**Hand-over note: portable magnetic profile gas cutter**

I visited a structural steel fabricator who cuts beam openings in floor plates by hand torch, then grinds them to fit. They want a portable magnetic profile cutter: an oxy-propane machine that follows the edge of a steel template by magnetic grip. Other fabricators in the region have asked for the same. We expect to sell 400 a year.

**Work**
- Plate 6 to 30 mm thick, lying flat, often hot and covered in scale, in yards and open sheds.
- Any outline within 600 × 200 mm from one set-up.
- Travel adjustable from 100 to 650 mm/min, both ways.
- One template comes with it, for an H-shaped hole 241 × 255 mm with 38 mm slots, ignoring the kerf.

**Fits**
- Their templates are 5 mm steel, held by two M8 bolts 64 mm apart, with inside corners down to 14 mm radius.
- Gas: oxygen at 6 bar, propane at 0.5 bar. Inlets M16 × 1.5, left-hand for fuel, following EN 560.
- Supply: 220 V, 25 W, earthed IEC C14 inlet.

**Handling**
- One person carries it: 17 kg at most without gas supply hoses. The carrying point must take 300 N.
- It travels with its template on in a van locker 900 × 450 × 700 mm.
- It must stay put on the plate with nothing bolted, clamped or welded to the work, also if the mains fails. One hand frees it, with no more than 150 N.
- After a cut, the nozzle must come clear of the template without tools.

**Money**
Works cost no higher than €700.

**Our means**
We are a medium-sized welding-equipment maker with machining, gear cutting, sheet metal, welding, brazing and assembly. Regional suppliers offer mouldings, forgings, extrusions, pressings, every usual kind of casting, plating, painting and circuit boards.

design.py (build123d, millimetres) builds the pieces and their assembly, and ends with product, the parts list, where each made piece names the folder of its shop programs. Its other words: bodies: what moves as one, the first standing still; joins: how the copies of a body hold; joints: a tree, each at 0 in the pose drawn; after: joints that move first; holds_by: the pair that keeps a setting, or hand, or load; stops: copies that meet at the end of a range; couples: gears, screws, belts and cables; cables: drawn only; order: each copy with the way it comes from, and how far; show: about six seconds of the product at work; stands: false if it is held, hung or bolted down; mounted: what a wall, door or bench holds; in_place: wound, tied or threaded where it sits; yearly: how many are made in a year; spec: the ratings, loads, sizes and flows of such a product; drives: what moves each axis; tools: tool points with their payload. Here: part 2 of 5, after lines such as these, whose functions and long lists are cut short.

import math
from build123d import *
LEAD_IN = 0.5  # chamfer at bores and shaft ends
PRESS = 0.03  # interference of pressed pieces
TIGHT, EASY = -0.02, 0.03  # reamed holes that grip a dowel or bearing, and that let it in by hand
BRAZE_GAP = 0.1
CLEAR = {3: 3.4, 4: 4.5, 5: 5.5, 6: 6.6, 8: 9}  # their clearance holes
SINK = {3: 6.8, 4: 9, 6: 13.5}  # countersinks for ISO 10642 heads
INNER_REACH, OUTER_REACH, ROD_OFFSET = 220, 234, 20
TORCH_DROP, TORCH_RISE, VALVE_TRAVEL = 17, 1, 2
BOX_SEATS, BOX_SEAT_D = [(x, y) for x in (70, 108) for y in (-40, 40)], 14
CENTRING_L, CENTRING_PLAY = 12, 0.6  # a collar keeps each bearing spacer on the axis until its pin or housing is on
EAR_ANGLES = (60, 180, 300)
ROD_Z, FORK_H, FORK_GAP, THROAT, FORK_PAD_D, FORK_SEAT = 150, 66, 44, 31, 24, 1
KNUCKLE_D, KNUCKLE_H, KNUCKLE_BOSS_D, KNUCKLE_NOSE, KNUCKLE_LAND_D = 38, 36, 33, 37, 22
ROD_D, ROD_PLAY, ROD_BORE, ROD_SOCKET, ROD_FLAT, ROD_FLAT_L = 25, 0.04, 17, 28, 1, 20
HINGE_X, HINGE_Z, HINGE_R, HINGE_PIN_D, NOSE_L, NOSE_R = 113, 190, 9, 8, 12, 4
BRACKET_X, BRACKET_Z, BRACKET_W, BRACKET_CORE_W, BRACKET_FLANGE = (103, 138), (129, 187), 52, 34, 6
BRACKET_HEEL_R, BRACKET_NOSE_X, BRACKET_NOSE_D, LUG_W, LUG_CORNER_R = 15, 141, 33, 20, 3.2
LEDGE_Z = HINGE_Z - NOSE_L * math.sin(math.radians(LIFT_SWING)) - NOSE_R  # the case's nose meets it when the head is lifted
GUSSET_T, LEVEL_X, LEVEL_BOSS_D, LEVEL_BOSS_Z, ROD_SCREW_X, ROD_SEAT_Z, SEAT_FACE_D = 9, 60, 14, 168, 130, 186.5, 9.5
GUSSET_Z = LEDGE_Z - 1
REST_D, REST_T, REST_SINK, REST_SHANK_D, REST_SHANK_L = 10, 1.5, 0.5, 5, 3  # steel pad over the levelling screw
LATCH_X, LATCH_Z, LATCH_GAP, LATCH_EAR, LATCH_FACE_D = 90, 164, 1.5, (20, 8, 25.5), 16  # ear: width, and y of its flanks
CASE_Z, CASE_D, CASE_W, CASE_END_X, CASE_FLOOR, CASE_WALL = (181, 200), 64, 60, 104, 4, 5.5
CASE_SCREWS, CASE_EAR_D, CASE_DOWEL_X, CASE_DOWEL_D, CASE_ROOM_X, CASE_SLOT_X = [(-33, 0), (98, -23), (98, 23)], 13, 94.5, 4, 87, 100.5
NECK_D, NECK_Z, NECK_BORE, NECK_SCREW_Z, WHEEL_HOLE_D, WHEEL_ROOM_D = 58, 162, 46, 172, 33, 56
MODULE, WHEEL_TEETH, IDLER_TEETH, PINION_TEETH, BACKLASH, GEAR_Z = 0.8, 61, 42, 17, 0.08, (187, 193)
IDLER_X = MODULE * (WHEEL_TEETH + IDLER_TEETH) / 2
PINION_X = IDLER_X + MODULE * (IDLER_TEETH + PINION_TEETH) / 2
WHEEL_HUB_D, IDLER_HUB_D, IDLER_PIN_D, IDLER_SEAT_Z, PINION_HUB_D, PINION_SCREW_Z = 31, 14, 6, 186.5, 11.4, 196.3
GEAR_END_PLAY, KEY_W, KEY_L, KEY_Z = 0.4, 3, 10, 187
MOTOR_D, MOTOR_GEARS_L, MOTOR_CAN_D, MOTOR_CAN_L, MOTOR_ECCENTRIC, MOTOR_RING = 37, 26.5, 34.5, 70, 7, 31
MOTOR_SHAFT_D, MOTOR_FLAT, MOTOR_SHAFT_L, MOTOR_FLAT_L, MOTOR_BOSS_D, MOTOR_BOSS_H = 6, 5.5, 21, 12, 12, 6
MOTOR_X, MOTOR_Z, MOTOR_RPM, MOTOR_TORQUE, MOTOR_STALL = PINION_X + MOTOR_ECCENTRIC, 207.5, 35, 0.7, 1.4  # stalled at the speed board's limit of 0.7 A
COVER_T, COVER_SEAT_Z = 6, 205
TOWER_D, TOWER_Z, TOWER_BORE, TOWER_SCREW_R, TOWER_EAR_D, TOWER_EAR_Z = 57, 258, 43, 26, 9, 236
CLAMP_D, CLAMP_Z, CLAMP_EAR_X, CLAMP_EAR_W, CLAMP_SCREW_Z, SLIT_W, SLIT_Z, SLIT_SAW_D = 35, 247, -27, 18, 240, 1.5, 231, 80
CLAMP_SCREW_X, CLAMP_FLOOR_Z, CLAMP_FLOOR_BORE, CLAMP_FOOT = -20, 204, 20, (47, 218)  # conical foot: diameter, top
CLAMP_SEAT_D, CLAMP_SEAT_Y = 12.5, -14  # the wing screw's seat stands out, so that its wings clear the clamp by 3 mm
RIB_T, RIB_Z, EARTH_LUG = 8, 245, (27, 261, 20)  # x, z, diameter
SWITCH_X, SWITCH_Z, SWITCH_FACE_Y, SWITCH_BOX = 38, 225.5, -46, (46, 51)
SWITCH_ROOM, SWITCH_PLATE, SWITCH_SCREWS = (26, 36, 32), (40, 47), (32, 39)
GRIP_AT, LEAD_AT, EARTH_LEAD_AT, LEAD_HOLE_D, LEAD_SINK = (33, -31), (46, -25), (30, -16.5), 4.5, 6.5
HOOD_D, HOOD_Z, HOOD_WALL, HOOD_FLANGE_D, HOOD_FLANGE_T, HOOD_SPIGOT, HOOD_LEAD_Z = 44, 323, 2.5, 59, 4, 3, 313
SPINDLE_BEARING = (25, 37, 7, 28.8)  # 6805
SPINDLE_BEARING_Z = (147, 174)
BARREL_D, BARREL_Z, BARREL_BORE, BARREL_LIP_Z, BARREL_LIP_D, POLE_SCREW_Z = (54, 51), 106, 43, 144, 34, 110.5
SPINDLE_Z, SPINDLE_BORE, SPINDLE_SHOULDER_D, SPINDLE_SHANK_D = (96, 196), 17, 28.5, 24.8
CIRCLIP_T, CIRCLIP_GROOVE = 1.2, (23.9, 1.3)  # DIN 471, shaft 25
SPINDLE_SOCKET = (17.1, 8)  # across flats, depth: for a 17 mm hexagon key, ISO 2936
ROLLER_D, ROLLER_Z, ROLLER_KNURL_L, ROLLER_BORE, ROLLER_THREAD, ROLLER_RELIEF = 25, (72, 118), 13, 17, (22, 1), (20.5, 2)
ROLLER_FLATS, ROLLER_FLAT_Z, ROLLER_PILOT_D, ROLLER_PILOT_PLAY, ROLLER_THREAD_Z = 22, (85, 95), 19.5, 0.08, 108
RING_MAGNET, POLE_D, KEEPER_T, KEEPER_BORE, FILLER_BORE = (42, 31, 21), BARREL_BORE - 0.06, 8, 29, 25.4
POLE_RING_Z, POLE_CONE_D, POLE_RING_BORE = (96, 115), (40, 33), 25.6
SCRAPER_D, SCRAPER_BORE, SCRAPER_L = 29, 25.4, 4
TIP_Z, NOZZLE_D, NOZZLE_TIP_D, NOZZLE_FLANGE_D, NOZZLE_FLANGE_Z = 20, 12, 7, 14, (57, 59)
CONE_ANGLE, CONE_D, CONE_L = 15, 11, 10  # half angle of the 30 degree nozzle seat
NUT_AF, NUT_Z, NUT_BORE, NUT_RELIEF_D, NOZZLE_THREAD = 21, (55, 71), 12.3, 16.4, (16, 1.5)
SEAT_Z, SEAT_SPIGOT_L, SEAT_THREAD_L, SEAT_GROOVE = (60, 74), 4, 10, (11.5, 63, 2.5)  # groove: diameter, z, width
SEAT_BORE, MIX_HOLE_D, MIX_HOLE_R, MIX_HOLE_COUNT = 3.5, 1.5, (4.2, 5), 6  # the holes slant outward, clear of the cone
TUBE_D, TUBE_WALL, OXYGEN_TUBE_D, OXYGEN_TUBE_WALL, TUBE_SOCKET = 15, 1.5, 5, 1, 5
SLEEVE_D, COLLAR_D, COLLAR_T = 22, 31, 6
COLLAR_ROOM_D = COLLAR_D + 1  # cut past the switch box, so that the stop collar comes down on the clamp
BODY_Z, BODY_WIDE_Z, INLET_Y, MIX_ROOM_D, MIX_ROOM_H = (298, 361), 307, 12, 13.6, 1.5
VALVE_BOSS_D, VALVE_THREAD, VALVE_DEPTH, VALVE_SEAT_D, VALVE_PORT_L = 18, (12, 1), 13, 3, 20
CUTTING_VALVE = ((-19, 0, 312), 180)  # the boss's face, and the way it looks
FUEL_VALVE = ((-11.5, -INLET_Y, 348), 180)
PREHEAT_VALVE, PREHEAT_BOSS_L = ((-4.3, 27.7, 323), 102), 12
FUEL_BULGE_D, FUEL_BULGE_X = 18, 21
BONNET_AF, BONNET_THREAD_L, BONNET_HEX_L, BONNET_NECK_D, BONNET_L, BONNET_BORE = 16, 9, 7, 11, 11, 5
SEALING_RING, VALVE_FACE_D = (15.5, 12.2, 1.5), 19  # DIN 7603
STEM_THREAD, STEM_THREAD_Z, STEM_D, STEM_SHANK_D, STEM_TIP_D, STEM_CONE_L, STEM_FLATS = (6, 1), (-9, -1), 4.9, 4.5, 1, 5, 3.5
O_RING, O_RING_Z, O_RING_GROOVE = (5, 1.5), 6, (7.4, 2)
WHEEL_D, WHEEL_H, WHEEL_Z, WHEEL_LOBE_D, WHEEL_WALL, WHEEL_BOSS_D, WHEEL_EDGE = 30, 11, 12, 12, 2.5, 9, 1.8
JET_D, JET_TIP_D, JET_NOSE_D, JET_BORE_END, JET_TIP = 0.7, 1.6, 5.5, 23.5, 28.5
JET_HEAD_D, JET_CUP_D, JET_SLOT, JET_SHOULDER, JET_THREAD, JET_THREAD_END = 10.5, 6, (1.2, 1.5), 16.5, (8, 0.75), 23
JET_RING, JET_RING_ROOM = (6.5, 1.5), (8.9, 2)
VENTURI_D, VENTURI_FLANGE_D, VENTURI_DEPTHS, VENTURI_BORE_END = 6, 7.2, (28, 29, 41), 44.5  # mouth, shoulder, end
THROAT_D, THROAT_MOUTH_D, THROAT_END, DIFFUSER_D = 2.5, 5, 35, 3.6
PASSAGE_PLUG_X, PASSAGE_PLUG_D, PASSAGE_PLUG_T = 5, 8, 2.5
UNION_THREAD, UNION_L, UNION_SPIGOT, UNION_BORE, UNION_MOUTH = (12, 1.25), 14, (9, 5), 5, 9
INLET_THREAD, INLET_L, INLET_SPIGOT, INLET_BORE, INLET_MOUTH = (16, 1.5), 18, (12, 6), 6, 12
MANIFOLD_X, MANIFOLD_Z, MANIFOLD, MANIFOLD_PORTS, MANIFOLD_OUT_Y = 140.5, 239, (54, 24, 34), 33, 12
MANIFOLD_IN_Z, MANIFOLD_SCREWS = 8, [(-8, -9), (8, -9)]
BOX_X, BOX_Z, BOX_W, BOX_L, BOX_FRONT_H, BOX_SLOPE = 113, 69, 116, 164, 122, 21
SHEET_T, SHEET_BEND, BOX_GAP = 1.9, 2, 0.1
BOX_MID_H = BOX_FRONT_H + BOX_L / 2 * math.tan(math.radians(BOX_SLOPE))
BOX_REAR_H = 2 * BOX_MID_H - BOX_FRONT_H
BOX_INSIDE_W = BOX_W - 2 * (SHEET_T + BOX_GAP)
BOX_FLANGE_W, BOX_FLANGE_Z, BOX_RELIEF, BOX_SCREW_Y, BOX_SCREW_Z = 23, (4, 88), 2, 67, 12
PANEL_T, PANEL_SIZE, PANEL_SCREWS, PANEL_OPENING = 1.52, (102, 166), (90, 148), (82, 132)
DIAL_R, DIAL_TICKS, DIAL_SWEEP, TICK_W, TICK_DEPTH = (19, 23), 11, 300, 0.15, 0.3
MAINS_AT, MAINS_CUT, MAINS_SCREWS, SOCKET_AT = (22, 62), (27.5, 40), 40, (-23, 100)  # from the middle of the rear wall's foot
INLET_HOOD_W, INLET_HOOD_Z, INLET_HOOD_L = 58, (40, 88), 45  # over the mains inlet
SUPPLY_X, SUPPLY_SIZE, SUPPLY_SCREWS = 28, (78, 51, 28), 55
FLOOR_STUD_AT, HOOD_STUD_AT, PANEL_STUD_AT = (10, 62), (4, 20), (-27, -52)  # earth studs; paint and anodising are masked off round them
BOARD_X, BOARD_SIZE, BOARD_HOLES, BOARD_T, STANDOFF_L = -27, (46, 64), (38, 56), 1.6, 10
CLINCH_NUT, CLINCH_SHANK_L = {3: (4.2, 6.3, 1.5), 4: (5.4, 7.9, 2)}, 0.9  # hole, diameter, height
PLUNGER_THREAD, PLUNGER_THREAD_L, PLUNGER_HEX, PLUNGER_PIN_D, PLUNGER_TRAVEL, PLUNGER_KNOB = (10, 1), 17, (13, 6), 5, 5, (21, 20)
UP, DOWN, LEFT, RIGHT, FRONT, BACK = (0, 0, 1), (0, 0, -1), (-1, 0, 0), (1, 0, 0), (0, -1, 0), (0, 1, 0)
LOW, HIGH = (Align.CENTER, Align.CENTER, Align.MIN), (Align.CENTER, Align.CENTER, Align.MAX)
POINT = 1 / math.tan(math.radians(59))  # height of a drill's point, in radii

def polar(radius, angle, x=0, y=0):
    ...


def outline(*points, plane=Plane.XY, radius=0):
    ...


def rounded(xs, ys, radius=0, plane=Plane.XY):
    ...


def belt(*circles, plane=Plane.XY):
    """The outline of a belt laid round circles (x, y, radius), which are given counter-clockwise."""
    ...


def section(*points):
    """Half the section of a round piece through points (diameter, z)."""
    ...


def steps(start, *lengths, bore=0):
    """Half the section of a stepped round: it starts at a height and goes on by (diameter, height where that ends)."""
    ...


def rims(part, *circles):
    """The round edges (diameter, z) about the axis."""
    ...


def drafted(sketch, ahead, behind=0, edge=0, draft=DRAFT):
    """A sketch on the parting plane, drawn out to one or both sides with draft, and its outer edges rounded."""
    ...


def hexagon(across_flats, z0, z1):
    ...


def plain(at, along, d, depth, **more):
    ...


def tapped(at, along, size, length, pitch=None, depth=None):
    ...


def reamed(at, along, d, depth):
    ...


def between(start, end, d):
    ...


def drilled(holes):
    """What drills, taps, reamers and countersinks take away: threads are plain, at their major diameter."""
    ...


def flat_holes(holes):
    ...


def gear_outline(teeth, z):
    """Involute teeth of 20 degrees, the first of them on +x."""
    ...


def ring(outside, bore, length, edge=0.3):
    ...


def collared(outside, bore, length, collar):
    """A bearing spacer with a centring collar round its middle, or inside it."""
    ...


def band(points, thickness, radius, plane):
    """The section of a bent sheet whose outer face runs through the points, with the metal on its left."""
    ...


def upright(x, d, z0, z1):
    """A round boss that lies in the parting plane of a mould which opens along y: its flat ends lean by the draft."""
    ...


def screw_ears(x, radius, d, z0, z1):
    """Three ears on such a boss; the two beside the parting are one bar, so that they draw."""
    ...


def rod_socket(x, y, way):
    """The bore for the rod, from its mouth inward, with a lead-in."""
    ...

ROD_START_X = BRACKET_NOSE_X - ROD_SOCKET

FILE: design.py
ROD_L = OUTER_REACH - KNUCKLE_NOSE + ROD_SOCKET - ROD_START_X
ROD_FLATS = [(ROD_D / 2, 0, ROD_SOCKET / 2 + 2), (-ROD_D / 2, 0, ROD_L - ROD_SOCKET / 2 - 2)]


def make_rod():
    """Its flats clock the head upright."""
    with BuildPart() as rod:
        revolve(steps(0, (ROD_D - ROD_PLAY, ROD_L), bore=ROD_BORE))
        chamfer(rims(rod, (ROD_D - ROD_PLAY, 0), (ROD_D - ROD_PLAY, ROD_L)), LEAD_IN)
        with Locations(*ROD_FLATS):
            Box(2 * ROD_FLAT, ROD_D, ROD_FLAT_L, mode=Mode.SUBTRACT)
    return rod.part


# ---------------------------------------------------------------- head

HINGE_HOLE = reamed((HINGE_X, -LUG_W / 2, HINGE_Z), BACK, HINGE_PIN_D + TIGHT, LUG_W + 1)
ROD_SCREW_HOLE = tapped((ROD_SCREW_X, 0, ROD_SEAT_Z), DOWN, 5, ROD_SEAT_Z - ROD_Z - ROD_D / 2 + 2, depth=ROD_SEAT_Z - ROD_Z - ROD_D / 2 + 4)
LEVEL_SCREW_HOLE = tapped((LEVEL_X, 0, LEVEL_BOSS_Z), UP, 5, 13, depth=15)


def bracket_casting(stock=1.5):
    (left, right), (low, high), t = BRACKET_X, BRACKET_Z, BRACKET_FLANGE
    with BuildPart() as bracket:
        with BuildSketch(Plane.XZ, mode=Mode.PRIVATE) as flange:
            add(outline((left, low), (right, low), (right, high), (right - t, high), (right - t, low + t), (left + t, low + t), (left + t, ROD_Z + t), (left, ROD_Z + t)))
            for corner, radius in (((left, low), BRACKET_HEEL_R), ((left + t, low + t), BRACKET_HEEL_R - t), ((right - t, low + t), BRACKET_HEEL_R - t), ((right, low), 4)):
                fillet(flange.vertices().sort_by_distance(corner)[0], radius)
            fillet(flange.vertices().filter_by(lambda v: v.Y > ROD_Z), 2.5)
        add(drafted(flange.sketch, BRACKET_W / 2, BRACKET_W / 2, 1.5))
        with BuildSketch(Plane.XZ, mode=Mode.PRIVATE) as web:
            add(rounded((left + 1, right - 2), (low + 2, LEDGE_Z + stock)))
            fillet(web.vertices().sort_by_distance((left, low))[0], BRACKET_HEEL_R)
            fillet(web.vertices().group_by(Axis.Y)[-1], 3)
        add(drafted(web.sketch, BRACKET_CORE_W / 2, BRACKET_CORE_W / 2, 1.5))
        lug = belt((HINGE_X, HINGE_Z, HINGE_R), (HINGE_X - 4, LEDGE_Z - 6, 3), (HINGE_X + 4, LEDGE_Z - 6, 3), plane=Plane.XZ)
        add(drafted(lug, LUG_W / 2 + stock, LUG_W / 2 + stock))
        add(drafted(rounded((HINGE_X, right - 2), (LEDGE_Z - 6, high - 0.2), plane=Plane.XZ), LUG_W / 2 + stock, LUG_W / 2 + stock))
        gusset = outline((LEVEL_X, LEVEL_BOSS_Z + 1), (LEVEL_X + 10, LEVEL_BOSS_Z + 1), (left + 4, ROD_Z - 3), (left + 4, GUSSET_Z), (LEVEL_X, GUSSET_Z), plane=Plane.XZ)
        add(drafted(gusset, GUSSET_T / 2, GUSSET_T / 2))
        add(upright(LEVEL_X, LEVEL_BOSS_D, LEVEL_BOSS_Z - stock, GUSSET_Z))
        add(Pos(0, 0, ROD_Z) * Rot(0, 90, 0) * upright(0, BRACKET_NOSE_D, right - 3, BRACKET_NOSE_X + stock + 0.4))
    return bracket.part


def lug_flanks():
    """What is milled away beside the lug, down to the ledge."""
    return [rounded((BRACKET_X[0] - 10, BRACKET_X[1] - BRACKET_FLANGE), sorted((side * LUG_W / 2, side * BRACKET_W / 2)), LUG_CORNER_R, Plane.XY.offset(LEDGE_Z)) for side in (-1, 1)]


def make_head_bracket():
    with BuildPart() as bracket:
        add(bracket_casting())
        split(bisect_by=Plane.YZ.offset(BRACKET_NOSE_X), keep=Keep.BOTTOM)
        for flank in lug_flanks():
            extrude(flank, HINGE_Z + 2 * HINGE_R - LEDGE_Z, mode=Mode.SUBTRACT)
        with Locations((ROD_SCREW_X, 0, ROD_SEAT_Z)):
            Cylinder(SEAT_FACE_D / 2, 3, align=LOW, mode=Mode.SUBTRACT)
        with Locations((LEVEL_X, 0, LEVEL_BOSS_Z)):
            Cylinder(LEVEL_BOSS_D / 2 + 1, 3, align=HIGH, mode=Mode.SUBTRACT)
        add(rod_socket(BRACKET_NOSE_X, 0, LEFT), mode=Mode.SUBTRACT)
        add(drilled([HINGE_HOLE, ROD_SCREW_HOLE, LEVEL_SCREW_HOLE]), mode=Mode.SUBTRACT)
    return bracket.part


CASE_FLOOR_Z, CASE_SLOT_W, CASE_SLOT_R = CASE_Z[0] + CASE_FLOOR, LUG_W + 0.2, 3.5
CASE_HOLES_TOP = [
    *[tapped((x, y, CASE_Z[1]), DOWN, 4, 11) for x, y in CASE_SCREWS],
    reamed((CASE_DOWEL_X, 0, CASE_Z[1]), DOWN, CASE_DOWEL_D + TIGHT, 9.5),
    reamed((IDLER_X, 0, IDLER_SEAT_Z), DOWN, IDLER_PIN_D + TIGHT, IDLER_SEAT_Z - CASE_Z[0] + 1),
]
REST_Z, LATCH_Y = CASE_Z[0] + REST_SINK, GUSSET_T / 2 + LATCH_GAP + PLUNGER_THREAD_L
REST_HOLE = reamed((LEVEL_X, 0, REST_Z), UP, REST_SHANK_D, CASE_FLOOR + 1)
LATCH_HOLE = tapped((LATCH_X, LATCH_Y, LATCH_Z), FRONT, PLUNGER_THREAD[0], PLUNGER_THREAD_L, PLUNGER_THREAD[1])
CASE_HOLES_SIDE = [
    reamed((HINGE_X, -CASE_W / 2, HINGE_Z), BACK, HINGE_PIN_D + EASY, CASE_W + 1),
    *[tapped((*polar(NECK_D / 2, a), NECK_SCREW_Z), (*polar(-1, a), 0), 4, 8, depth=10) for a in EAR_ANGLES],
]


def case_plan(z):
    """The outline that gear case and cover share."""
    with BuildSketch(Plane.XY.offset(z)) as plan:
        Circle(CASE_D / 2)
        add(rounded((-8, CASE_END_X), (-CASE_W / 2, CASE_W / 2), 6) & rounded((0, CASE_END_X), (-CASE_W, CASE_W)))
        with Locations(CASE_SCREWS[0]):
            Circle(CASE_EAR_D / 2)
        fillet(plan.vertices().filter_by_position(Axis.X, -CASE_D / 2, -1), 4)
        fillet(plan.vertices().filter_by_position(Axis.X, 1, CASE_D / 2), 20)
    return plan.sketch


def case_slot():
    return rounded((CASE_SLOT_X, HINGE_X + 2 * NOSE_L), (-CASE_SLOT_W / 2, CASE_SLOT_W / 2), CASE_SLOT_R, Plane.XY.offset(CASE_Z[0]))


def gear_room():
    r = CASE_D / 2 - CASE_WALL
    with BuildPart() as room:
        plan = belt((0, 0, r), (CASE_ROOM_X - 8, -r + 10, 8), (CASE_ROOM_X - 8, r - 10, 8), plane=Plane.XY.offset(CASE_Z[1] + 3))
        add(drafted(plan, 0, CASE_Z[1] + 3 - CASE_FLOOR_Z, 2))
    return room.part


def gear_case_casting(stock=0):
    top = CASE_Z[1] + stock
    with BuildPart() as case:
        add(drafted(case_plan(HINGE_Z), top - HINGE_Z, HINGE_Z - CASE_Z[0]))
        with BuildPart() as knuckles:  # the hinge's barrel, and its nose that stops the lift
            extrude(belt((HINGE_X, HINGE_Z, HINGE_R), (HINGE_X + NOSE_L, HINGE_Z, NOSE_R), plane=Plane.XZ), CASE_W / 2, both=True)
            extrude(rounded((CASE_END_X - 8, HINGE_X), (HINGE_Z - HINGE_R + 2, HINGE_Z + HINGE_R - 2), plane=Plane.XZ), CASE_W / 2, both=True)
            add(drafted(rounded((0, 2 * HINGE_X), (-CASE_W / 2 + 0.1, CASE_W / 2 - 0.1), plane=Plane.XY.offset(HINGE_Z)), 10, 10), mode=Mode.INTERSECT)
        revolve(section((0, NECK_Z - stock), (NECK_D - 1, NECK_Z - stock), (NECK_D, CASE_Z[0] - 2), (NECK_D + 4, CASE_Z[0]), (0, CASE_Z[0])))
        wide, *flanks = LATCH_EAR
        add(drafted(rounded((LATCH_X - wide / 2, LATCH_X + wide / 2), flanks, 2, Plane.XY.offset(CASE_Z[0])), 0, CASE_Z[0] - LATCH_Z + wide / 2, 1))
        add(gear_room(), mode=Mode.SUBTRACT)
        with Locations((IDLER_X, 0, CASE_FLOOR_Z)):
            Cone(IDLER_HUB_D / 2 + 0.3, IDLER_HUB_D / 2, IDLER_SEAT_Z - CASE_FLOOR_Z + stock, align=LOW)
    return case.part


def make_gear_case():
    with BuildPart() as case:
        add(gear_case_casting())
        revolve(steps(NECK_Z, (NECK_BORE, CASE_Z[0]), (WHEEL_HOLE_D, CASE_FLOOR_Z), (WHEEL_ROOM_D, CASE_Z[1])), mode=Mode.SUBTRACT)
        chamfer(rims(case, (NECK_BORE, NECK_Z)), LEAD_IN)
        extrude(case_slot(), CASE_Z[1] - CASE_Z[0], mode=Mode.SUBTRACT)
        add(flat_holes([plain(REST_HOLE["at"], DOWN, REST_D + 1, 2), plain(LATCH_HOLE["at"], BACK, LATCH_FACE_D, 3)]), mode=Mode.SUBTRACT)
        add(drilled([*CASE_HOLES_TOP, *CASE_HOLES_SIDE, REST_HOLE, LATCH_HOLE]), mode=Mode.SUBTRACT)
    return case.part


def make_rest_pad():
    """Takes the tip of the levelling screw, which would dent the aluminium."""
    stub = REST_SHANK_D + PRESS
    with BuildPart() as pad:
        revolve(steps(-REST_T, (REST_D, 0), (stub, REST_SHANK_L)))
        chamfer(rims(pad, (REST_D, -REST_T), (stub, REST_SHANK_L)), 0.3)
    return pad.part


SWITCH_TOP_Z = CASE_Z[1] + SWITCH_BOX[1]
MOTOR_SCREWS = [polar(MOTOR_RING / 2, a, MOTOR_X) for a in (0, 120, 240)]
PLATE_SCREWS = [(x * SWITCH_SCREWS[0] / 2, z * SWITCH_SCREWS[1] / 2) for x in (-1, 1) for z in (-1, 1)]
COVER_HOLES_BELOW = [
    *[plain((x, y, CASE_Z[1]), UP, CLEAR[4], COVER_T + 1) for x, y in CASE_SCREWS],
    *[plain((x, y, CASE_Z[1]), UP, CLEAR[3], MOTOR_Z - CASE_Z[1] + 3, countersink=SINK[3]) for x, y in MOTOR_SCREWS],
    plain((PINION_X, 0, CASE_Z[1]), UP, MOTOR_BOSS_D + 0.3, MOTOR_Z - CASE_Z[1] + 3),
    reamed((IDLER_X, 0, CASE_Z[1]), UP, IDLER_PIN_D + EASY, 6.5),
    reamed((CASE_DOWEL_X, 0, CASE_Z[1]), UP, CASE_DOWEL_D + EASY, 5.5),
]
COVER_HOLES_TOP = [
    *[tapped((*polar(TOWER_SCREW_R, a, MOTOR_X), TOWER_Z), DOWN, 3, 9) for a in EAR_ANGLES],
    tapped((*GRIP_AT, SWITCH_TOP_Z), DOWN, 12, 11, pitch=1.5, depth=14),
    *[plain((x, y, SWITCH_TOP_Z), DOWN, LEAD_HOLE_D, 14, countersink=LEAD_SINK) for x, y in (LEAD_AT, EARTH_LEAD_AT)],
]
CLAMP_SEAT = (CLAMP_SCREW_X, CLAMP_SEAT_Y, CLAMP_SCREW_Z)
COVER_HOLES_FRONT = [
    *[tapped((SWITCH_X + x, SWITCH_FACE_Y, SWITCH_Z + z), BACK, 3, 8) for x, z in PLATE_SCREWS],
    plain(CLAMP_SEAT, BACK, CLEAR[5], -CLAMP_SEAT_Y - SLIT_W / 2),
    tapped(CLAMP_SEAT, BACK, 5, CLAMP_EAR_W / 2 - CLAMP_SEAT_Y + 2, depth=CLAMP_EAR_W / 2 - CLAMP_SEAT_Y + 4),
    tapped((EARTH_LUG[0], -RIB_T / 2, EARTH_LUG[1]), BACK, 4, RIB_T + 2, depth=RIB_T + 4),
]
CLAMP_BORE = SLEEVE_D + 0.05


def gear_cover_casting(stock=2.5):
    foot, top = CASE_Z[1] - stock, CASE_Z[1] + COVER_T
    with BuildPart() as cover:
        extrude(case_plan(foot), top - foot)
        fillet(cover.edges().group_by(Axis.Z)[-1], 1.5)
        add(drafted(rounded((-CASE_D, CASE_END_X - 0.05), (foot, top - 0.05), plane=Plane.XZ), CASE_D / 2 + 1, CASE_D / 2 + 1), mode=Mode.INTERSECT)
        add(upright(0, CLAMP_D, top - 3, CLAMP_Z))
        add(drafted(rounded((CLAMP_EAR_X, 0), (SLIT_Z + SLIT_W / 2, CLAMP_Z - 0.2), 5, Plane.XZ), CLAMP_EAR_W / 2, CLAMP_EAR_W / 2, 1))
        revolve(section((0, top - 1), (CLAMP_FOOT[0], top - 1), (CLAMP_D - 1, CLAMP_FOOT[1]), (0, CLAMP_FOOT[1])))
        with Locations(Location((CLAMP_SCREW_X, 0, CLAMP_SCREW_Z), (90, 0, 0))):
            Cone(CLAMP_SEAT_D / 2 + 0.3, CLAMP_SEAT_D / 2 - 0.1, stock - CLAMP_SEAT_Y, align=LOW)
        add(upright(MOTOR_X, TOWER_D, top - 3, TOWER_Z + stock))
        add(screw_ears(MOTOR_X, TOWER_SCREW_R, TOWER_EAR_D, TOWER_EAR_Z, TOWER_Z + stock))
        add(drafted(rounded((0, MOTOR_X), (top - 3, RIB_Z), plane=Plane.XZ), RIB_T / 2 - 0.5, RIB_T / 2 - 0.5))
        x, z, d = EARTH_LUG
        add(drafted(belt((x, RIB_Z - d, d / 2 + 1), (x, z, d / 2), plane=Plane.XZ), RIB_T / 2, RIB_T / 2, 1))
        box = rounded((SWITCH_X - SWITCH_BOX[0] / 2, SWITCH_X + SWITCH_BOX[0] / 2), (foot + 0.3, SWITCH_TOP_Z), 3, Plane.XZ)
        add(drafted(box, -SWITCH_FACE_Y, draft=1))
        wide, high, deep = SWITCH_ROOM
        room = rounded((SWITCH_X - wide / 2, SWITCH_X + wide / 2), (SWITCH_Z - high / 2, SWITCH_Z + high / 2), 5, Plane.XZ.offset(-SWITCH_FACE_Y))
        add(drafted(room, 0, deep, 2), mode=Mode.SUBTRACT)
    return cover.part


def make_gear_cover():
    with BuildPart() as cover:
        add(gear_cover_casting())
        split(bisect_by=Plane.XY.offset(CASE_Z[1]))
        with Locations((MOTOR_X, 0, TOWER_Z)):
            Cylinder(TOWER_SCREW_R + TOWER_EAR_D / 2 + 1, 3, align=LOW, mode=Mode.SUBTRACT)
            Cylinder(TOWER_BORE / 2, TOWER_Z - MOTOR_Z, align=HIGH, mode=Mode.SUBTRACT)
        revolve(steps(CASE_Z[1], (CLAMP_FLOOR_BORE, CLAMP_FLOOR_Z), (CLAMP_BORE, CLAMP_Z), (COLLAR_ROOM_D, SWITCH_TOP_Z)), mode=Mode.SUBTRACT)
        add(flat_holes([plain(CLAMP_SEAT, FRONT, CLAMP_SEAT_D + 0.5, 3)]), mode=Mode.SUBTRACT)
        with Locations(*[(x, y, COVER_SEAT_Z) for x, y in CASE_SCREWS]):
            Cylinder(SEAT_FACE_D / 2, 3, align=LOW, mode=Mode.SUBTRACT)
        with Locations((-SLIT_SAW_D / 2 - 1, 0, SLIT_Z)):  # two saw cuts free the clamp's jaws
            Cylinder(SLIT_SAW_D / 2, SLIT_W, mode=Mode.SUBTRACT)
        extrude(rounded((CLAMP_EAR_X - 1, 0), (SLIT_Z, CLAMP_Z + 1), plane=Plane.XZ), SLIT_W / 2, both=True, mode=Mode.SUBTRACT)
        add(drilled(COVER_HOLES_BELOW + COVER_HOLES_TOP + COVER_HOLES_FRONT), mode=Mode.SUBTRACT)
    return cover.part


HOOD_H, HOOD_LEAD_ANGLE, GROMMET_HOLE = HOOD_Z - TOWER_Z, 200, 6
HOOD_HOLES = [
    *[plain((*polar(TOWER_SCREW_R, a), HOOD_FLANGE_T), DOWN, CLEAR[3], HOOD_FLANGE_T + 1) for a in EAR_ANGLES],
    plain((*polar(HOOD_D / 2, HOOD_LEAD_ANGLE), HOOD_LEAD_Z - TOWER_Z), (*polar(-1, HOOD_LEAD_ANGLE), 0), GROMMET_HOLE, HOOD_WALL + 2),
]


def make_motor_cover():
    spigot = TOWER_BORE - 0.1
    with BuildPart() as cover:
        revolve(steps(-HOOD_SPIGOT, (spigot, 0), (HOOD_FLANGE_D, HOOD_FLANGE_T), (HOOD_D, HOOD_H)))
        revolve(steps(-HOOD_SPIGOT, (HOOD_D - 2 * HOOD_WALL, HOOD_H - HOOD_WALL)), mode=Mode.SUBTRACT)
        fillet(rims(cover, (HOOD_D, HOOD_H)), 2)
        chamfer(rims(cover, (spigot, -HOOD_SPIGOT), (HOOD_FLANGE_D, HOOD_FLANGE_T)), LEAD_IN)
        add(drilled(HOOD_HOLES), mode=Mode.SUBTRACT)
    return cover.part


def make_switch_plate():
    with BuildPart() as plate:
        with BuildSketch():
            RectangleRounded(*SWITCH_PLATE, 2)
            Circle(12.2 / 2, mode=Mode.SUBTRACT)  # M12 toggle bush
            with Locations(*PLATE_SCREWS):
                Circle(CLEAR[3] / 2, mode=Mode.SUBTRACT)
        extrude(amount=PANEL_T)
    return plate.part


# ---------------------------------------------------------------- roller cartridge and gears

BARREL_HOLES = [tapped((BARREL_D[1] / 2 + 0.2, 0, POLE_SCREW_Z), LEFT, 4, 6, depth=8)]
SET_SCREW_GROOVE = (44, 6)  # diameter, width


def make_magnet_barrel():
    seat, spigot, top = SPINDLE_BEARING[1], NECK_BORE - 0.04, CASE_Z[0]
    with BuildPart() as barrel:
        revolve(section((0, BARREL_Z), (BARREL_D[1], BARREL_Z), (BARREL_D[0], NECK_Z), (spigot, NECK_Z), (spigot, top - 0.2), (0, top - 0.2)))
        revolve(steps(BARREL_Z, (BARREL_BORE, BARREL_LIP_Z), (BARREL_LIP_D, SPINDLE_BEARING_Z[0]), (seat, top)), mode=Mode.SUBTRACT)
        revolve(steps(NECK_SCREW_Z - SET_SCREW_GROOVE[1] / 2, (NECK_BORE, NECK_SCREW_Z + SET_SCREW_GROOVE[1] / 2), bore=SET_SCREW_GROOVE[0]), mode=Mode.SUBTRACT)
        chamfer(rims(barrel, (BARREL_D[1], BARREL_Z)), 1.5)
        chamfer(rims(barrel, (spigot, top - 0.2), (seat, top - 0.2), (BARREL_BORE, BARREL_Z)), LEAD_IN)
        add(drilled(BARREL_HOLES), mode=Mode.SUBTRACT)
    return barrel.part


SPINDLE_SEAT_D, KEY_DEPTH = SPINDLE_BEARING[0] + 0.01, 1.8  # DIN 6885, 3 x 3


def make_spindle():
    """Austenitic steel: an iron one would short the magnet's poles. With the torch drawn out, a key through the clamp holds it while the roller is changed."""
    pilot, (across_flats, depth) = ROLLER_PILOT_D - ROLLER_PILOT_PLAY, SPINDLE_SOCKET
    (low, high), width, groove = SPINDLE_BEARING_Z, SPINDLE_BEARING[2], GEAR_Z[1] + CIRCLIP_GROOVE[1]
    with BuildPart() as spindle:
        revolve(steps(SPINDLE_Z[0], (pilot, ROLLER_THREAD_Z), (ROLLER_THREAD[0], ROLLER_Z[1] - ROLLER_RELIEF[1]), (ROLLER_RELIEF[0], ROLLER_Z[1]), (SPINDLE_SHANK_D, low - 1),
                      (SPINDLE_SEAT_D, low + width), (SPINDLE_SHOULDER_D, high), (SPINDLE_SEAT_D, high + width - 0.5), (SPINDLE_BEARING[0] - 0.02, GEAR_Z[1]),
                      (CIRCLIP_GROOVE[0], groove), (SPINDLE_BEARING[0] - 0.02, SPINDLE_Z[1]), bore=SPINDLE_BORE))
        chamfer(rims(spindle, (SPINDLE_BEARING[0] - 0.02, SPINDLE_Z[1])), 0.3)
        chamfer(rims(spindle, (pilot, SPINDLE_Z[0])), LEAD_IN)
        chamfer(rims(spindle, (ROLLER_THREAD[0], ROLLER_THREAD_Z)), 0.7)
        add(key_socket(across_flats, SPINDLE_Z[1], depth).rotate(Axis.Z, 30), mode=Mode.SUBTRACT)
        with BuildSketch(Plane.YZ.offset(SPINDLE_BEARING[0] / 2 - KEY_DEPTH)):
            with Locations((0, KEY_Z)):
                SlotOverall(KEY_L, KEY_W, rotation=90)
        extrude(amount=KEY_W, mode=Mode.SUBTRACT)
    return spindle.part


def make_spindle_spacer():
    length = SPINDLE_BEARING_Z[1] - SPINDLE_BEARING_Z[0] - SPINDLE_BEARING[2]
    return collared(SPINDLE_BEARING[1] - 0.2, BARREL_LIP_D - 1, length, SPINDLE_SHOULDER_D + CENTRING_PLAY)


ROLLER_THREAD_L, ROLLER_PILOT_L = ROLLER_Z[1] - ROLLER_THREAD_Z + 1.5, ROLLER_Z[1] - SPINDLE_Z[0] + 1


def make_roller():
    """Knurled and hardened where it runs on the template. The spindle's pilot centres it, 1 mm clear of the torch tube all round.

    It is tightened dry to 15 N m, over three times what the drive gives at stall.
    """
    size, pitch = ROLLER_THREAD
    low, high = ROLLER_Z
    with BuildPart() as roller:
        revolve(steps(low, (ROLLER_D, low + ROLLER_KNURL_L), (SPINDLE_SHANK_D, high), bore=ROLLER_BORE))
        chamfer(rims(roller, (ROLLER_D, low), (SPINDLE_SHANK_D, high)), LEAD_IN)
        revolve(steps(high - ROLLER_PILOT_L, (ROLLER_PILOT_D, high - ROLLER_THREAD_L - 1.5 * pitch), (size - pitch, high - ROLLER_THREAD_L), (size, high)), mode=Mode.SUBTRACT)
        with Locations(*[(side * (ROLLER_FLATS + ROLLER_D) / 2, 0, ROLLER_FLAT_Z[0]) for side in (-1, 1)]):
            Box(ROLLER_D, ROLLER_D, ROLLER_FLAT_Z[1] - ROLLER_FLAT_Z[0], align=LOW, mode=Mode.SUBTRACT)
    return roller.part


def make_pole_ring():
    """Leads the magnet's lower pole into the roller across a narrow gap; the roller then pulls on the template with 25 to 40 N."""
    (low, high), (wide, narrow) = POLE_RING_Z, POLE_CONE_D
    with BuildPart() as pole:
        revolve(section((POLE_RING_BORE, low), (narrow, low), (wide, BARREL_Z), (POLE_D, BARREL_Z), (POLE_D, high), (POLE_RING_BORE, high)))
        revolve(steps(low, (SCRAPER_D, low + SCRAPER_L)), mode=Mode.SUBTRACT)
        chamfer(rims(pole, (POLE_D, high), (POLE_RING_BORE, high), (SCRAPER_D, low)), LEAD_IN)
    return pole.part


def make_scraper_ring():
    """Brass, with a square lip 0.3 mm off the roller: scale stays on its face, where it is wiped off, and out of the magnet's gap."""
    seat = SCRAPER_D + 2 * PRESS
    with BuildPart() as scraper:
        revolve(steps(0, (seat, SCRAPER_L), bore=SCRAPER_BORE))
        chamfer(rims(scraper, (seat, SCRAPER_L)), LEAD_IN)
    return scraper.part


def make_keeper():
    """The upper pole: flux comes back to it from the template through the air."""
    return ring(POLE_D, KEEPER_BORE, KEEPER_T, LEAD_IN)


def make_filler_ring():
    """Its narrow gap round the spindle keeps scale from the bearings."""
    return ring(KEEPER_BORE + 2 * PRESS, FILLER_BORE, KEEPER_T)


KEYWAY_TO = SPINDLE_BEARING[0] / 2 + 1.4
IDLER_Z, PINION_Z = (IDLER_SEAT_Z, CASE_Z[1] - GEAR_END_PLAY), (GEAR_Z[0], CASE_Z[1] - GEAR_END_PLAY)
PINION_BORE = MOTOR_SHAFT_D + 0.02
PINION_HOLES = [tapped((PINION_HUB_D / 2, 0, PINION_SCREW_Z), LEFT, 3, 4, depth=5)]


def make_gear_wheel():
    bore, foot = SPINDLE_BEARING[0], SPINDLE_BEARING_Z[1] + SPINDLE_BEARING[2]
    with BuildPart() as wheel:
        extrude(gear_outline(WHEEL_TEETH, GEAR_Z[0]), GEAR_Z[1] - GEAR_Z[0])
        revolve(steps(foot, (SPINDLE_SHOULDER_D, foot + 0.5), (WHEEL_HUB_D, GEAR_Z[0])))
        revolve(steps(foot, (bore, GEAR_Z[1])), mode=Mode.SUBTRACT)
        chamfer(rims(wheel, (bore, foot)), 0.3)
        extrude(rounded((0, KEYWAY_TO), (-KEY_W / 2, KEY_W / 2), plane=Plane.XY.offset(foot)), GEAR_Z[1] - foot, mode=Mode.SUBTRACT)
    return wheel.part


def make_idler_gear():
    with BuildPart() as idler:
        extrude(gear_outline(IDLER_TEETH, GEAR_Z[0]), GEAR_Z[1] - GEAR_Z[0])
        revolve(steps(IDLER_Z[0], (IDLER_HUB_D - 3, IDLER_Z[1])))
        revolve(steps(IDLER_Z[0], (IDLER_PIN_D + EASY, IDLER_Z[1])), mode=Mode.SUBTRACT)
    return idler.part


def make_pinion():
    with BuildPart() as pinion:
        extrude(gear_outline(PINION_TEETH, GEAR_Z[0]), GEAR_Z[1] - GEAR_Z[0])
        revolve(steps(GEAR_Z[1], (PINION_HUB_D, PINION_Z[1])))
        revolve(steps(PINION_Z[0], (PINION_BORE, PINION_Z[1])), mode=Mode.SUBTRACT)
        add(drilled(PINION_HOLES), mode=Mode.SUBTRACT)
    return pinion.part


# ---------------------------------------------------------------- torch

TUBE_Z = (SEAT_Z[1], BODY_Z[0] + TUBE_SOCKET)
OXYGEN_TUBE_Z = (SEAT_Z[1] + SEAT_SPIGOT_L - TUBE_SOCKET, TUBE_Z[1] + MIX_ROOM_H + 4)
SLEEVE_Z = (CLAMP_FLOOR_Z + TORCH_DROP, BODY_Z[0])
VALVES = {"cutting oxygen": CUTTING_VALVE, "preheat oxygen": PREHEAT_VALVE, "fuel": FUEL_VALVE}
SEAT_DEPTH = VALVE_DEPTH + POINT * (VALVE_THREAD[0] - VALVE_THREAD[1] - VALVE_SEAT_D) / 2
INJECTOR = Plane(PREHEAT_VALVE[0], UP, (*polar(1, PREHEAT_VALVE[1]), 0))
INWARD = tuple(-INJECTOR.z_dir)


def injector_at(depth):
    return tuple(INJECTOR.origin - INJECTOR.z_dir * depth)


BODY_SOCKETS = [
    plain((0, 0, BODY_Z[0]), UP, TUBE_D + BRAZE_GAP, TUBE_SOCKET),
    plain((0, 0, BODY_Z[0]), UP, MIX_ROOM_D, TUBE_SOCKET + MIX_ROOM_H),
    plain((0, 0, BODY_Z[0]), UP, OXYGEN_TUBE_D + BRAZE_GAP, OXYGEN_TUBE_Z[1] - BODY_Z[0]),
    *[plain((0, y, BODY_Z[1]), DOWN, UNION_SPIGOT[0] + BRAZE_GAP, UNION_SPIGOT[1]) for y in (-INLET_Y, INLET_Y)],
    plain((PASSAGE_PLUG_X, 0, BODY_Z[1]), DOWN, PASSAGE_PLUG_D + BRAZE_GAP, PASSAGE_PLUG_T),
]

JET_RING_END, INLET_FLOOR_Z = JET_SHOULDER + JET_RING_ROOM[1], BODY_Z[1] - UNION_SPIGOT[1]
JET_HOLE = tapped(injector_at(JET_RING_END), INWARD, JET_THREAD[0], JET_THREAD_END - JET_RING_END + 1.5, JET_THREAD[1], 8)
INJECTOR_STEPS = [plain(injector_at(0), INWARD, d, depth) for d, depth in ((VALVE_THREAD[0] - VALVE_THREAD[1], JET_SHOULDER), (JET_RING_ROOM[0], JET_RING_END), (JET_HOLE["d"], VENTURI_DEPTHS[1]))]
PASSAGES = {
    "oxygen to the cutting valve": between((-2.2, INLET_Y - 1, INLET_FLOOR_Z + 1), (-8, -0.5, CUTTING_VALVE[0][2] + 4), 4.3),
    "cutting oxygen to its tube": between((0, 0, OXYGEN_TUBE_Z[1]), (0, 0, CUTTING_VALVE[0][2]), 3),
    "oxygen to the preheat valve": between((0, INLET_Y + 1, INLET_FLOOR_Z + 1), injector_at(10.5), 4),
    "fuel to its valve": between((-1, -INLET_Y, INLET_FLOOR_Z), (-1, -INLET_Y, FUEL_VALVE[0][2]), 4),
    "fuel up to the plug": between((PASSAGE_PLUG_X - 0.5, 1.5, BODY_Z[1]), (7.5, -INLET_Y, FUEL_VALVE[0][2]), 3),
    "fuel down to the jet's nose": between((PASSAGE_PLUG_X, -2, BODY_Z[1] - 1), injector_at(26.5), 3.8),
    "mixture to the torch tube": between((3.5, -3.8, TUBE_Z[1]), injector_at(VENTURI_BORE_END - 2), 4),
}
BODY_HOLES = [
    *PASSAGES.values(),
    *[tapped(at, (*polar(-1, way), 0), VALVE_THREAD[0], BONNET_THREAD_L + 1, VALVE_THREAD[1], VALVE_DEPTH) for at, way in VALVES.values()],
    *[plain(at, (*polar(-1, way), 0), VALVE_SEAT_D, VALVE_PORT_L) for at, way in (CUTTING_VALVE, FUEL_VALVE)],
    plain(injector_at(JET_SHOULDER), INWARD, JET_HOLE["d"], 3, countersink=JET_RING_ROOM[0] + 0.6),
    JET_HOLE,
    reamed(injector_at(VENTURI_DEPTHS[1]), INWARD, VENTURI_D, VENTURI_BORE_END - VENTURI_DEPTHS[1]),
]


def valve_body_casting(stock=0):
    r = SLEEVE_D / 2
    with BuildPart() as body:
        with BuildSketch(Plane.XY.offset(BODY_WIDE_Z)):
            SlotCenterToCenter(2 * INLET_Y, SLEEVE_D, rotation=90)
        extrude(amount=BODY_Z[1] - BODY_WIDE_Z + stock)
        fillet(body.edges().group_by(Axis.Z)[0], 4)
        revolve(steps(BODY_Z[0] - stock, (SLEEVE_D - 0.2, BODY_WIDE_Z + 6)))
        for (x, y, z), _ in (CUTTING_VALVE, FUEL_VALVE):
            with Locations(Location((0, y, z), (0, -90, 0))):
                Cylinder(VALVE_BOSS_D / 2, stock - x, align=LOW)
        with Locations(Location((0, -INLET_Y, FUEL_VALVE[0][2]), (0, 90, 0))):
            Cylinder(FUEL_BULGE_D / 2, FUEL_BULGE_X, align=LOW)
        fillet(body.edges().group_by(Axis.X)[-1], FUEL_BULGE_D / 2 - 1)
        with Locations(INJECTOR.offset(stock)):
            Cylinder(VALVE_BOSS_D / 2, PREHEAT_BOSS_L + stock, align=HIGH)
    return body.part


def make_valve_body():
    with BuildPart() as body:
        add(valve_body_casting())
        for hole in flat_holes(BODY_SOCKETS + INJECTOR_STEPS) + drilled(BODY_HOLES):
            add(hole, mode=Mode.SUBTRACT)
    return body.part


def make_passage_plug():
    with BuildPart() as plug:
        Cylinder(PASSAGE_PLUG_D / 2, PASSAGE_PLUG_T, align=HIGH)
        chamfer(rims(plug, (PASSAGE_PLUG_D, -PASSAGE_PLUG_T)), 0.3)
    return plug.part


def make_injector_jet():
    """The preheat needle seats in its head. Wide open at 6 bar it passes 1.6 m3/h of oxygen, which the nozzle lets out at 0.2 bar."""
    size, (slot_w, slot_depth) = JET_THREAD[0], JET_SLOT
    with BuildPart() as jet:
        revolve(steps(-JET_THREAD_END, (size, -JET_RING_END), (JET_RING[0], -JET_SHOULDER), (JET_HEAD_D, -VALVE_DEPTH)))
        chamfer(rims(jet, (size, -JET_THREAD_END)), LEAD_IN)
        chamfer(rims(jet, (JET_HEAD_D, -VALVE_DEPTH)), 0.3)
        revolve(section((0, -JET_TIP), (JET_TIP_D, -JET_TIP), (JET_NOSE_D, -JET_THREAD_END), (0, -JET_THREAD_END)))
        revolve(steps(-JET_TIP, (JET_D, -SEAT_DEPTH), (JET_CUP_D, -VALVE_DEPTH)), mode=Mode.SUBTRACT)
        add(drilled([plain((0, 0, 0), DOWN, VALVE_SEAT_D, JET_BORE_END)]), mode=Mode.SUBTRACT)
        with Locations((0, 0, -VALVE_DEPTH)):
            Box(JET_HEAD_D, slot_w, slot_depth, align=HIGH, mode=Mode.SUBTRACT)
    return jet.part


THROAT_START = VENTURI_DEPTHS[0] + (THROAT_MOUTH_D - THROAT_D) / 2 / math.tan(math.radians(30))


def make_venturi():
    """The jet blows through its throat, and draws 0.4 m3/h of propane into the mouth with a suction of 0.2 bar."""
    (mouth, shoulder, end), seat = VENTURI_DEPTHS, VENTURI_D + PRESS
    with BuildPart() as venturi:
        revolve(steps(-end, (seat, -shoulder), (VENTURI_FLANGE_D, -mouth)))
        chamfer(rims(venturi, (seat, -end)), 0.3)
        revolve(section((0, -end), (DIFFUSER_D, -end), (THROAT_D, -THROAT_END), (THROAT_D, -THROAT_START), (THROAT_MOUTH_D, -mouth), (0, -mouth)), mode=Mode.SUBTRACT)
    return venturi.part


def make_torch_tube():
    """Carries the mixed preheat gas, round the oxygen tube. After brazing it is straightened to run within 0.3 mm of the barrel."""
    return ring(TUBE_D, TUBE_D - 2 * TUBE_WALL, TUBE_Z[1] - TUBE_Z[0], 0)


def make_oxygen_tube():
    return ring(OXYGEN_TUBE_D, OXYGEN_TUBE_D - 2 * OXYGEN_TUBE_WALL, OXYGEN_TUBE_Z[1] - OXYGEN_TUBE_Z[0], 0)


def make_torch_barrel():
    """Its outside is turned, as the clamp's cast jaws close by only 0.1 mm."""
    return ring(SLEEVE_D, TUBE_D + 2 * BRAZE_GAP, SLEEVE_Z[1] - SLEEVE_Z[0])


COLLAR_HOLES = [tapped((COLLAR_D / 2, 0, COLLAR_T / 2), LEFT, 3, 6, depth=8)]


def make_stop_collar():
    """Set on the barrel, it brings the nozzle back to the same height."""
    with BuildPart() as collar:
        add(ring(COLLAR_D, SLEEVE_D + 0.1, COLLAR_T, LEAD_IN))
        add(drilled(COLLAR_HOLES), mode=Mode.SUBTRACT)
    return collar.part


def cone_d(z):
    return CONE_D - 2 * (z - NOZZLE_FLANGE_Z[1]) * math.tan(math.radians(CONE_ANGLE))


SEAT_TOP_Z, CONE_TOP_Z = SEAT_Z[1] + SEAT_SPIGOT_L, NOZZLE_FLANGE_Z[1] + CONE_L
SEAT_HOLES = [between((*polar(MIX_HOLE_R[0], a), SEAT_TOP_Z + 0.5), (*polar(MIX_HOLE_R[1], a), sum(SEAT_GROOVE[1:]) - 0.5), MIX_HOLE_D) for a in range(30, 360, 360 // MIX_HOLE_COUNT)]


def make_nozzle_seat():
    size, low, spigot = NOZZLE_THREAD[0], SEAT_Z[0], TUBE_D - 2 * TUBE_WALL - BRAZE_GAP
    groove, groove_z, groove_w = SEAT_GROOVE
    with BuildPart() as seat:
        revolve(steps(low, (size, SEAT_Z[1]), (spigot, SEAT_TOP_Z)))
        chamfer(rims(seat, (size, low)), 1)
        revolve(section((0, low), (cone_d(low), low), (cone_d(CONE_TOP_Z + 0.5), CONE_TOP_Z + 0.5), (0, CONE_TOP_Z + 0.5)), mode=Mode.SUBTRACT)
        revolve(steps(low, (SEAT_BORE, OXYGEN_TUBE_Z[0]), (OXYGEN_TUBE_D + BRAZE_GAP, SEAT_TOP_Z)), mode=Mode.SUBTRACT)
        revolve(steps(groove_z, (groove, groove_z + groove_w)), mode=Mode.SUBTRACT)
        add(drilled(SEAT_HOLES), mode=Mode.SUBTRACT)
    return seat.part


def make_nozzle_nut():
    with BuildPart() as nut:
        add(hexagon(NUT_AF, *NUT_Z))
        revolve(steps(NUT_Z[0], (NUT_BORE, NOZZLE_FLANGE_Z[0]), (NUT_RELIEF_D, SEAT_Z[0]), (NOZZLE_THREAD[0], NUT_Z[1])), mode=Mode.SUBTRACT)
    return nut.part


def make_valve_bonnet():
    size, pitch = VALVE_THREAD
    groove, width = O_RING_GROOVE
    with BuildPart() as bonnet:
        add(hexagon(BONNET_AF, 0, BONNET_HEX_L))
        revolve(steps(-BONNET_THREAD_L, (size, -2), (size - 1.5 * pitch, 0), (BONNET_NECK_D, BONNET_L)))
        chamfer(rims(bonnet, (size, -BONNET_THREAD_L), (BONNET_NECK_D, BONNET_L)), 0.7)
        revolve(steps(-BONNET_THREAD_L, (STEM_THREAD[0], STEM_THREAD_Z[1] + VALVE_TRAVEL), (BONNET_BORE, O_RING_Z - width / 2), (groove, O_RING_Z + width / 2), (BONNET_BORE, BONNET_L)), mode=Mode.SUBTRACT)
    return bonnet.part


STEM_TIP_Z = -SEALING_RING[2] - SEAT_DEPTH - STEM_CONE_L * (VALVE_SEAT_D - STEM_TIP_D) / (STEM_SHANK_D - STEM_TIP_D)
STEM_NECK_Z, STEM_END_Z = WHEEL_Z + WHEEL_H - 1.7, WHEEL_Z + WHEEL_H + 3.2


def make_valve_stem():
    """It goes in from inside, so gas can't drive it out; drawn shut."""
    (low, high), size = STEM_THREAD_Z, STEM_THREAD[0]
    with BuildPart() as stem:
        revolve(section((0, STEM_TIP_Z), (STEM_TIP_D, STEM_TIP_Z), (STEM_SHANK_D, STEM_TIP_Z + STEM_CONE_L), (STEM_SHANK_D, low), (0, low)))
        revolve(steps(low, (size, high), (STEM_D, STEM_NECK_Z), (3, STEM_END_Z)))
        chamfer(rims(stem, (3, STEM_END_Z)), 0.35)
        with Locations(*[(side * (STEM_FLATS + size) / 2, 0, WHEEL_Z) for side in (-1, 1)]):
            Box(size, size, WHEEL_H, align=LOW, mode=Mode.SUBTRACT)
    return stem.part


def lobes(inset=0):
    with BuildSketch() as sketch:
        Circle((WHEEL_D - WHEEL_LOBE_D) / 2)
        with PolarLocations((WHEEL_D - WHEEL_LOBE_D) / 2, 6):
            Circle(WHEEL_LOBE_D / 2)
        fillet(sketch.vertices().filter_by(lambda v: math.hypot(v.X, v.Y) < WHEEL_D / 2 - 1), 2)
        if inset:
            offset(amount=-inset)
    return sketch.sketch


def make_valve_knob():
    with BuildPart() as knob:
        add(drafted(lobes(), WHEEL_H, edge=WHEEL_EDGE))
        add(drafted(lobes(WHEEL_WALL), WHEEL_H - WHEEL_WALL, edge=0.8), mode=Mode.SUBTRACT)
        Cone(WHEEL_BOSS_D / 2, WHEEL_BOSS_D / 2 + 0.2, WHEEL_H - WHEEL_WALL, align=LOW)
        fillet(rims(knob, (WHEEL_BOSS_D + 0.4, WHEEL_H - WHEEL_WALL)), 0.8)
        with BuildSketch():
            Circle((STEM_D + 0.35) / 2)
            Rectangle(STEM_FLATS + 0.25, WHEEL_D, mode=Mode.INTERSECT)
        extrude(amount=WHEEL_H - 1.5, taper=0.55, mode=Mode.SUBTRACT)
        Cylinder(3.2 / 2, WHEEL_H, align=LOW, mode=Mode.SUBTRACT)
    return knob.part


# ---------------------------------------------------------------- gas distributor


def nipple(thread, length, spigot, bore, mouth):
    """A brazed union: spigot, neck, thread and a 60 degree cone."""
    (size, pitch), cone = thread, (mouth - bore) / 2 / math.tan(math.radians(30))
    with BuildPart() as union:
        revolve(steps(-spigot[1], (spigot[0], 0), (size - 1.5 * pitch, 3), (size, length), bore=bore))
        chamfer(rims(union, (size, length)), 0.7 * pitch)
        chamfer(rims(union, (spigot[0], -spigot[1])), 0.3)
        revolve(section((0, length - cone), (bore, length - cone), (mouth, length), (0, length)), mode=Mode.SUBTRACT)
    return union.part


def make_hose_nipple():
    return nipple(UNION_THREAD, UNION_L, UNION_SPIGOT, UNION_BORE, UNION_MOUTH)


def make_fuel_nipple():
    """As the hose nipple, but left-handed, so that the machine's own hoses can't be crossed."""
    return nipple(UNION_THREAD, UNION_L, UNION_SPIGOT, UNION_BORE, UNION_MOUTH)


def make_oxygen_inlet():
    return nipple(INLET_THREAD, INLET_L, INLET_SPIGOT, INLET_BORE, INLET_MOUTH)


def make_fuel_inlet():
    """As the oxygen inlet, but left-handed, so that the hoses can't be swapped. A flashback arrestor goes on each."""
    return nipple(INLET_THREAD, INLET_L, INLET_SPIGOT, INLET_BORE, INLET_MOUTH)


PORTS_X, MANIFOLD_TOP = (-MANIFOLD_PORTS / 2, MANIFOLD_PORTS / 2), MANIFOLD[2] / 2
MANIFOLD_SOCKETS = [
    *[plain((x, MANIFOLD_OUT_Y, MANIFOLD_TOP), DOWN, UNION_SPIGOT[0] + BRAZE_GAP, UNION_SPIGOT[1]) for x in PORTS_X],
    *[plain((x, MANIFOLD[1], MANIFOLD_IN_Z), FRONT, INLET_SPIGOT[0] + BRAZE_GAP, INLET_SPIGOT[1]) for x in PORTS_X],
]
MANIFOLD_HOLES = [
    *[plain((x, MANIFOLD[1], MANIFOLD_IN_Z), FRONT, INLET_BORE, MANIFOLD[1] - MANIFOLD_OUT_Y + 3) for x in PORTS_X],
    *[plain((x, MANIFOLD_OUT_Y, MANIFOLD_TOP), DOWN, UNION_BORE, MANIFOLD_TOP - MANIFOLD_IN_Z) for x in PORTS_X],
    *[tapped((x, 0, z), BACK, 5, 12) for x, z in MANIFOLD_SCREWS],
]


def make_distributor():
    with BuildPart() as block:
        Box(*MANIFOLD, align=(Align.CENTER, Align.MIN, Align.CENTER))
        add(flat_holes(MANIFOLD_SOCKETS), mode=Mode.SUBTRACT)
        for hole in drilled(MANIFOLD_HOLES):
            add(hole, mode=Mode.SUBTRACT)
    return block.part


# ---------------------------------------------------------------- control box, about the middle of its underside

SLOPE = Plane((0, 0, BOX_MID_H), RIGHT, (0, *polar(1, 90 + BOX_SLOPE)))
STANDOFFS = [(BOARD_X + x * BOARD_HOLES[0] / 2, y * BOARD_HOLES[1] / 2) for x in (-1, 1) for y in (-1, 1)]
PANEL_HOLES = [(x * PANEL_SCREWS[0] / 2, y * PANEL_SCREWS[1] / 2) for x in (-1, 1) for y in (-1, 1)]
FLOOR_HOLES = [
    *[(x - BOX_X, y, CLEAR[5]) for x, y in BOX_SEATS],
    *[(SUPPLY_X, side * SUPPLY_SCREWS / 2, CLEAR[3]) for side in (-1, 1)],
    *[(x, y, 4.2) for x, y in STANDOFFS],
    (*FLOOR_STUD_AT, 4),
]
INLET_NUTS = [(MAINS_AT[0] + side * MAINS_SCREWS / 2, MAINS_AT[1]) for side in (-1, 1)]
REAR_HOLES = [
    (*SOCKET_AT, 16.2),
    (*HOOD_STUD_AT, 4),
    *[(*at, CLINCH_NUT[3][0]) for at in INLET_NUTS],
    *[(MANIFOLD_X - BOX_X + x, MANIFOLD_Z - BOX_Z + z, CLEAR[5]) for x, z in MANIFOLD_SCREWS],
]


def side_outline(plane):
    """A side wall follows the hood's outer face."""
    with BuildSketch(plane) as side:
        Polygon((-BOX_L / 2, 0), (BOX_L / 2, 0), (BOX_L / 2, BOX_REAR_H), (-BOX_L / 2, BOX_FRONT_H), align=None)
        fillet(side.vertices().filter_by(lambda v: v.Y > 0), SHEET_T + SHEET_BEND)
    return side.sketch


def side_screw_holes(plane, d=CLEAR[4]):
    with BuildSketch(plane) as holes:
        with Locations((-BOX_SCREW_Y, BOX_SCREW_Z), (BOX_SCREW_Y, BOX_SCREW_Z)):
            Circle(d / 2)
    return holes.sketch


def make_box_chassis():
    """Floor and right side."""
    with BuildPart() as chassis:
        extrude(band([(SHEET_T - BOX_W / 2, 0), (BOX_W / 2, 0), (BOX_W / 2, BOX_REAR_H)], SHEET_T, SHEET_BEND, Plane.XZ), BOX_L / 2, both=True)
        extrude(side_outline(Plane.YZ), BOX_W / 2, both=True, mode=Mode.INTERSECT)
        with BuildSketch():
            for x, y, d in FLOOR_HOLES:
                with Locations((x, y)):
                    Circle(d / 2)
        extrude(amount=SHEET_T, mode=Mode.SUBTRACT)
        extrude(side_screw_holes(Plane.YZ), BOX_W / 2, mode=Mode.SUBTRACT)
    return chassis.part


def make_box_side():
    # The left side is welded on, as a U this deep would strike the brake's punch
    with BuildPart() as side:
        extrude(side_outline(Plane.XY), SHEET_T)
        extrude(side_screw_holes(Plane.XY), SHEET_T, mode=Mode.SUBTRACT)
    return side.part


def rear_openings():
    """Mains inlet, head cable socket, earth stud and distributor screws, as seen from inside."""
    with BuildSketch() as openings:
        with Locations(MAINS_AT):
            RectangleRounded(*MAINS_CUT, 1.5)
        for x, z, d in REAR_HOLES:
            with Locations((x, z)):
                Circle(d / 2)
    return openings.sketch


def top_openings():
    with BuildSketch() as openings:
        RectangleRounded(*PANEL_OPENING, 5)
        with Locations(*PANEL_HOLES):
            Circle(CLINCH_NUT[4][0] / 2)
    return openings.sketch


def make_box_hood():
    half, zone, foot = BOX_INSIDE_W / 2, SHEET_T + SHEET_BEND, SHEET_T + BOX_GAP
    with BuildPart() as hood:
        extrude(band([(BOX_L / 2, foot), (BOX_L / 2, BOX_REAR_H), (-BOX_L / 2, BOX_FRONT_H), (-BOX_L / 2, foot)], SHEET_T, SHEET_BEND, Plane.YZ), half, both=True)
        for x in (-1, 1):  # room for the flanges' bends
            extrude(rounded((x * (half - zone), x * half), (0, BOX_FLANGE_Z[1] + BOX_RELIEF), plane=Plane.XZ), BOX_L / 2, both=True, mode=Mode.SUBTRACT)
        inward = BOX_L / 2 - BOX_FLANGE_W
        for y in (-1, 1):
            corners = [(y * half, y * inward), (y * half, y * BOX_L / 2), (-y * half, y * BOX_L / 2), (-y * half, y * inward)]
            extrude(band(corners, SHEET_T, SHEET_BEND, Plane.XY.offset(BOX_FLANGE_Z[0])), BOX_FLANGE_Z[1] - BOX_FLANGE_Z[0], dir=UP)
        extrude(SLOPE * top_openings(), -SHEET_T, mode=Mode.SUBTRACT)
        extrude(Plane.XZ.offset(-BOX_L / 2) * rear_openings(), SHEET_T, dir=FRONT, mode=Mode.SUBTRACT)
        extrude(side_screw_holes(Plane.YZ, CLINCH_NUT[4][0]), half, both=True, mode=Mode.SUBTRACT)
    return hood.part


def make_inlet_hood():
    """Welded to the rear wall; the mains inlet goes in under it with 2 mm to spare."""
    (left, right), (low, high) = [MAINS_AT[0] + side * INLET_HOOD_W / 2 for side in (-1, 1)], INLET_HOOD_Z
    with BuildPart() as hood:
        extrude(band([(right, low), (right, high), (left, high), (left, low)], SHEET_T, SHEET_BEND, Plane.XZ.offset(-BOX_L / 2)), INLET_HOOD_L, dir=BACK)
    return hood.part


DIAL_ANGLES = [90 + DIAL_SWEEP * (k / (DIAL_TICKS - 1) - 0.5) for k in range(DIAL_TICKS)]
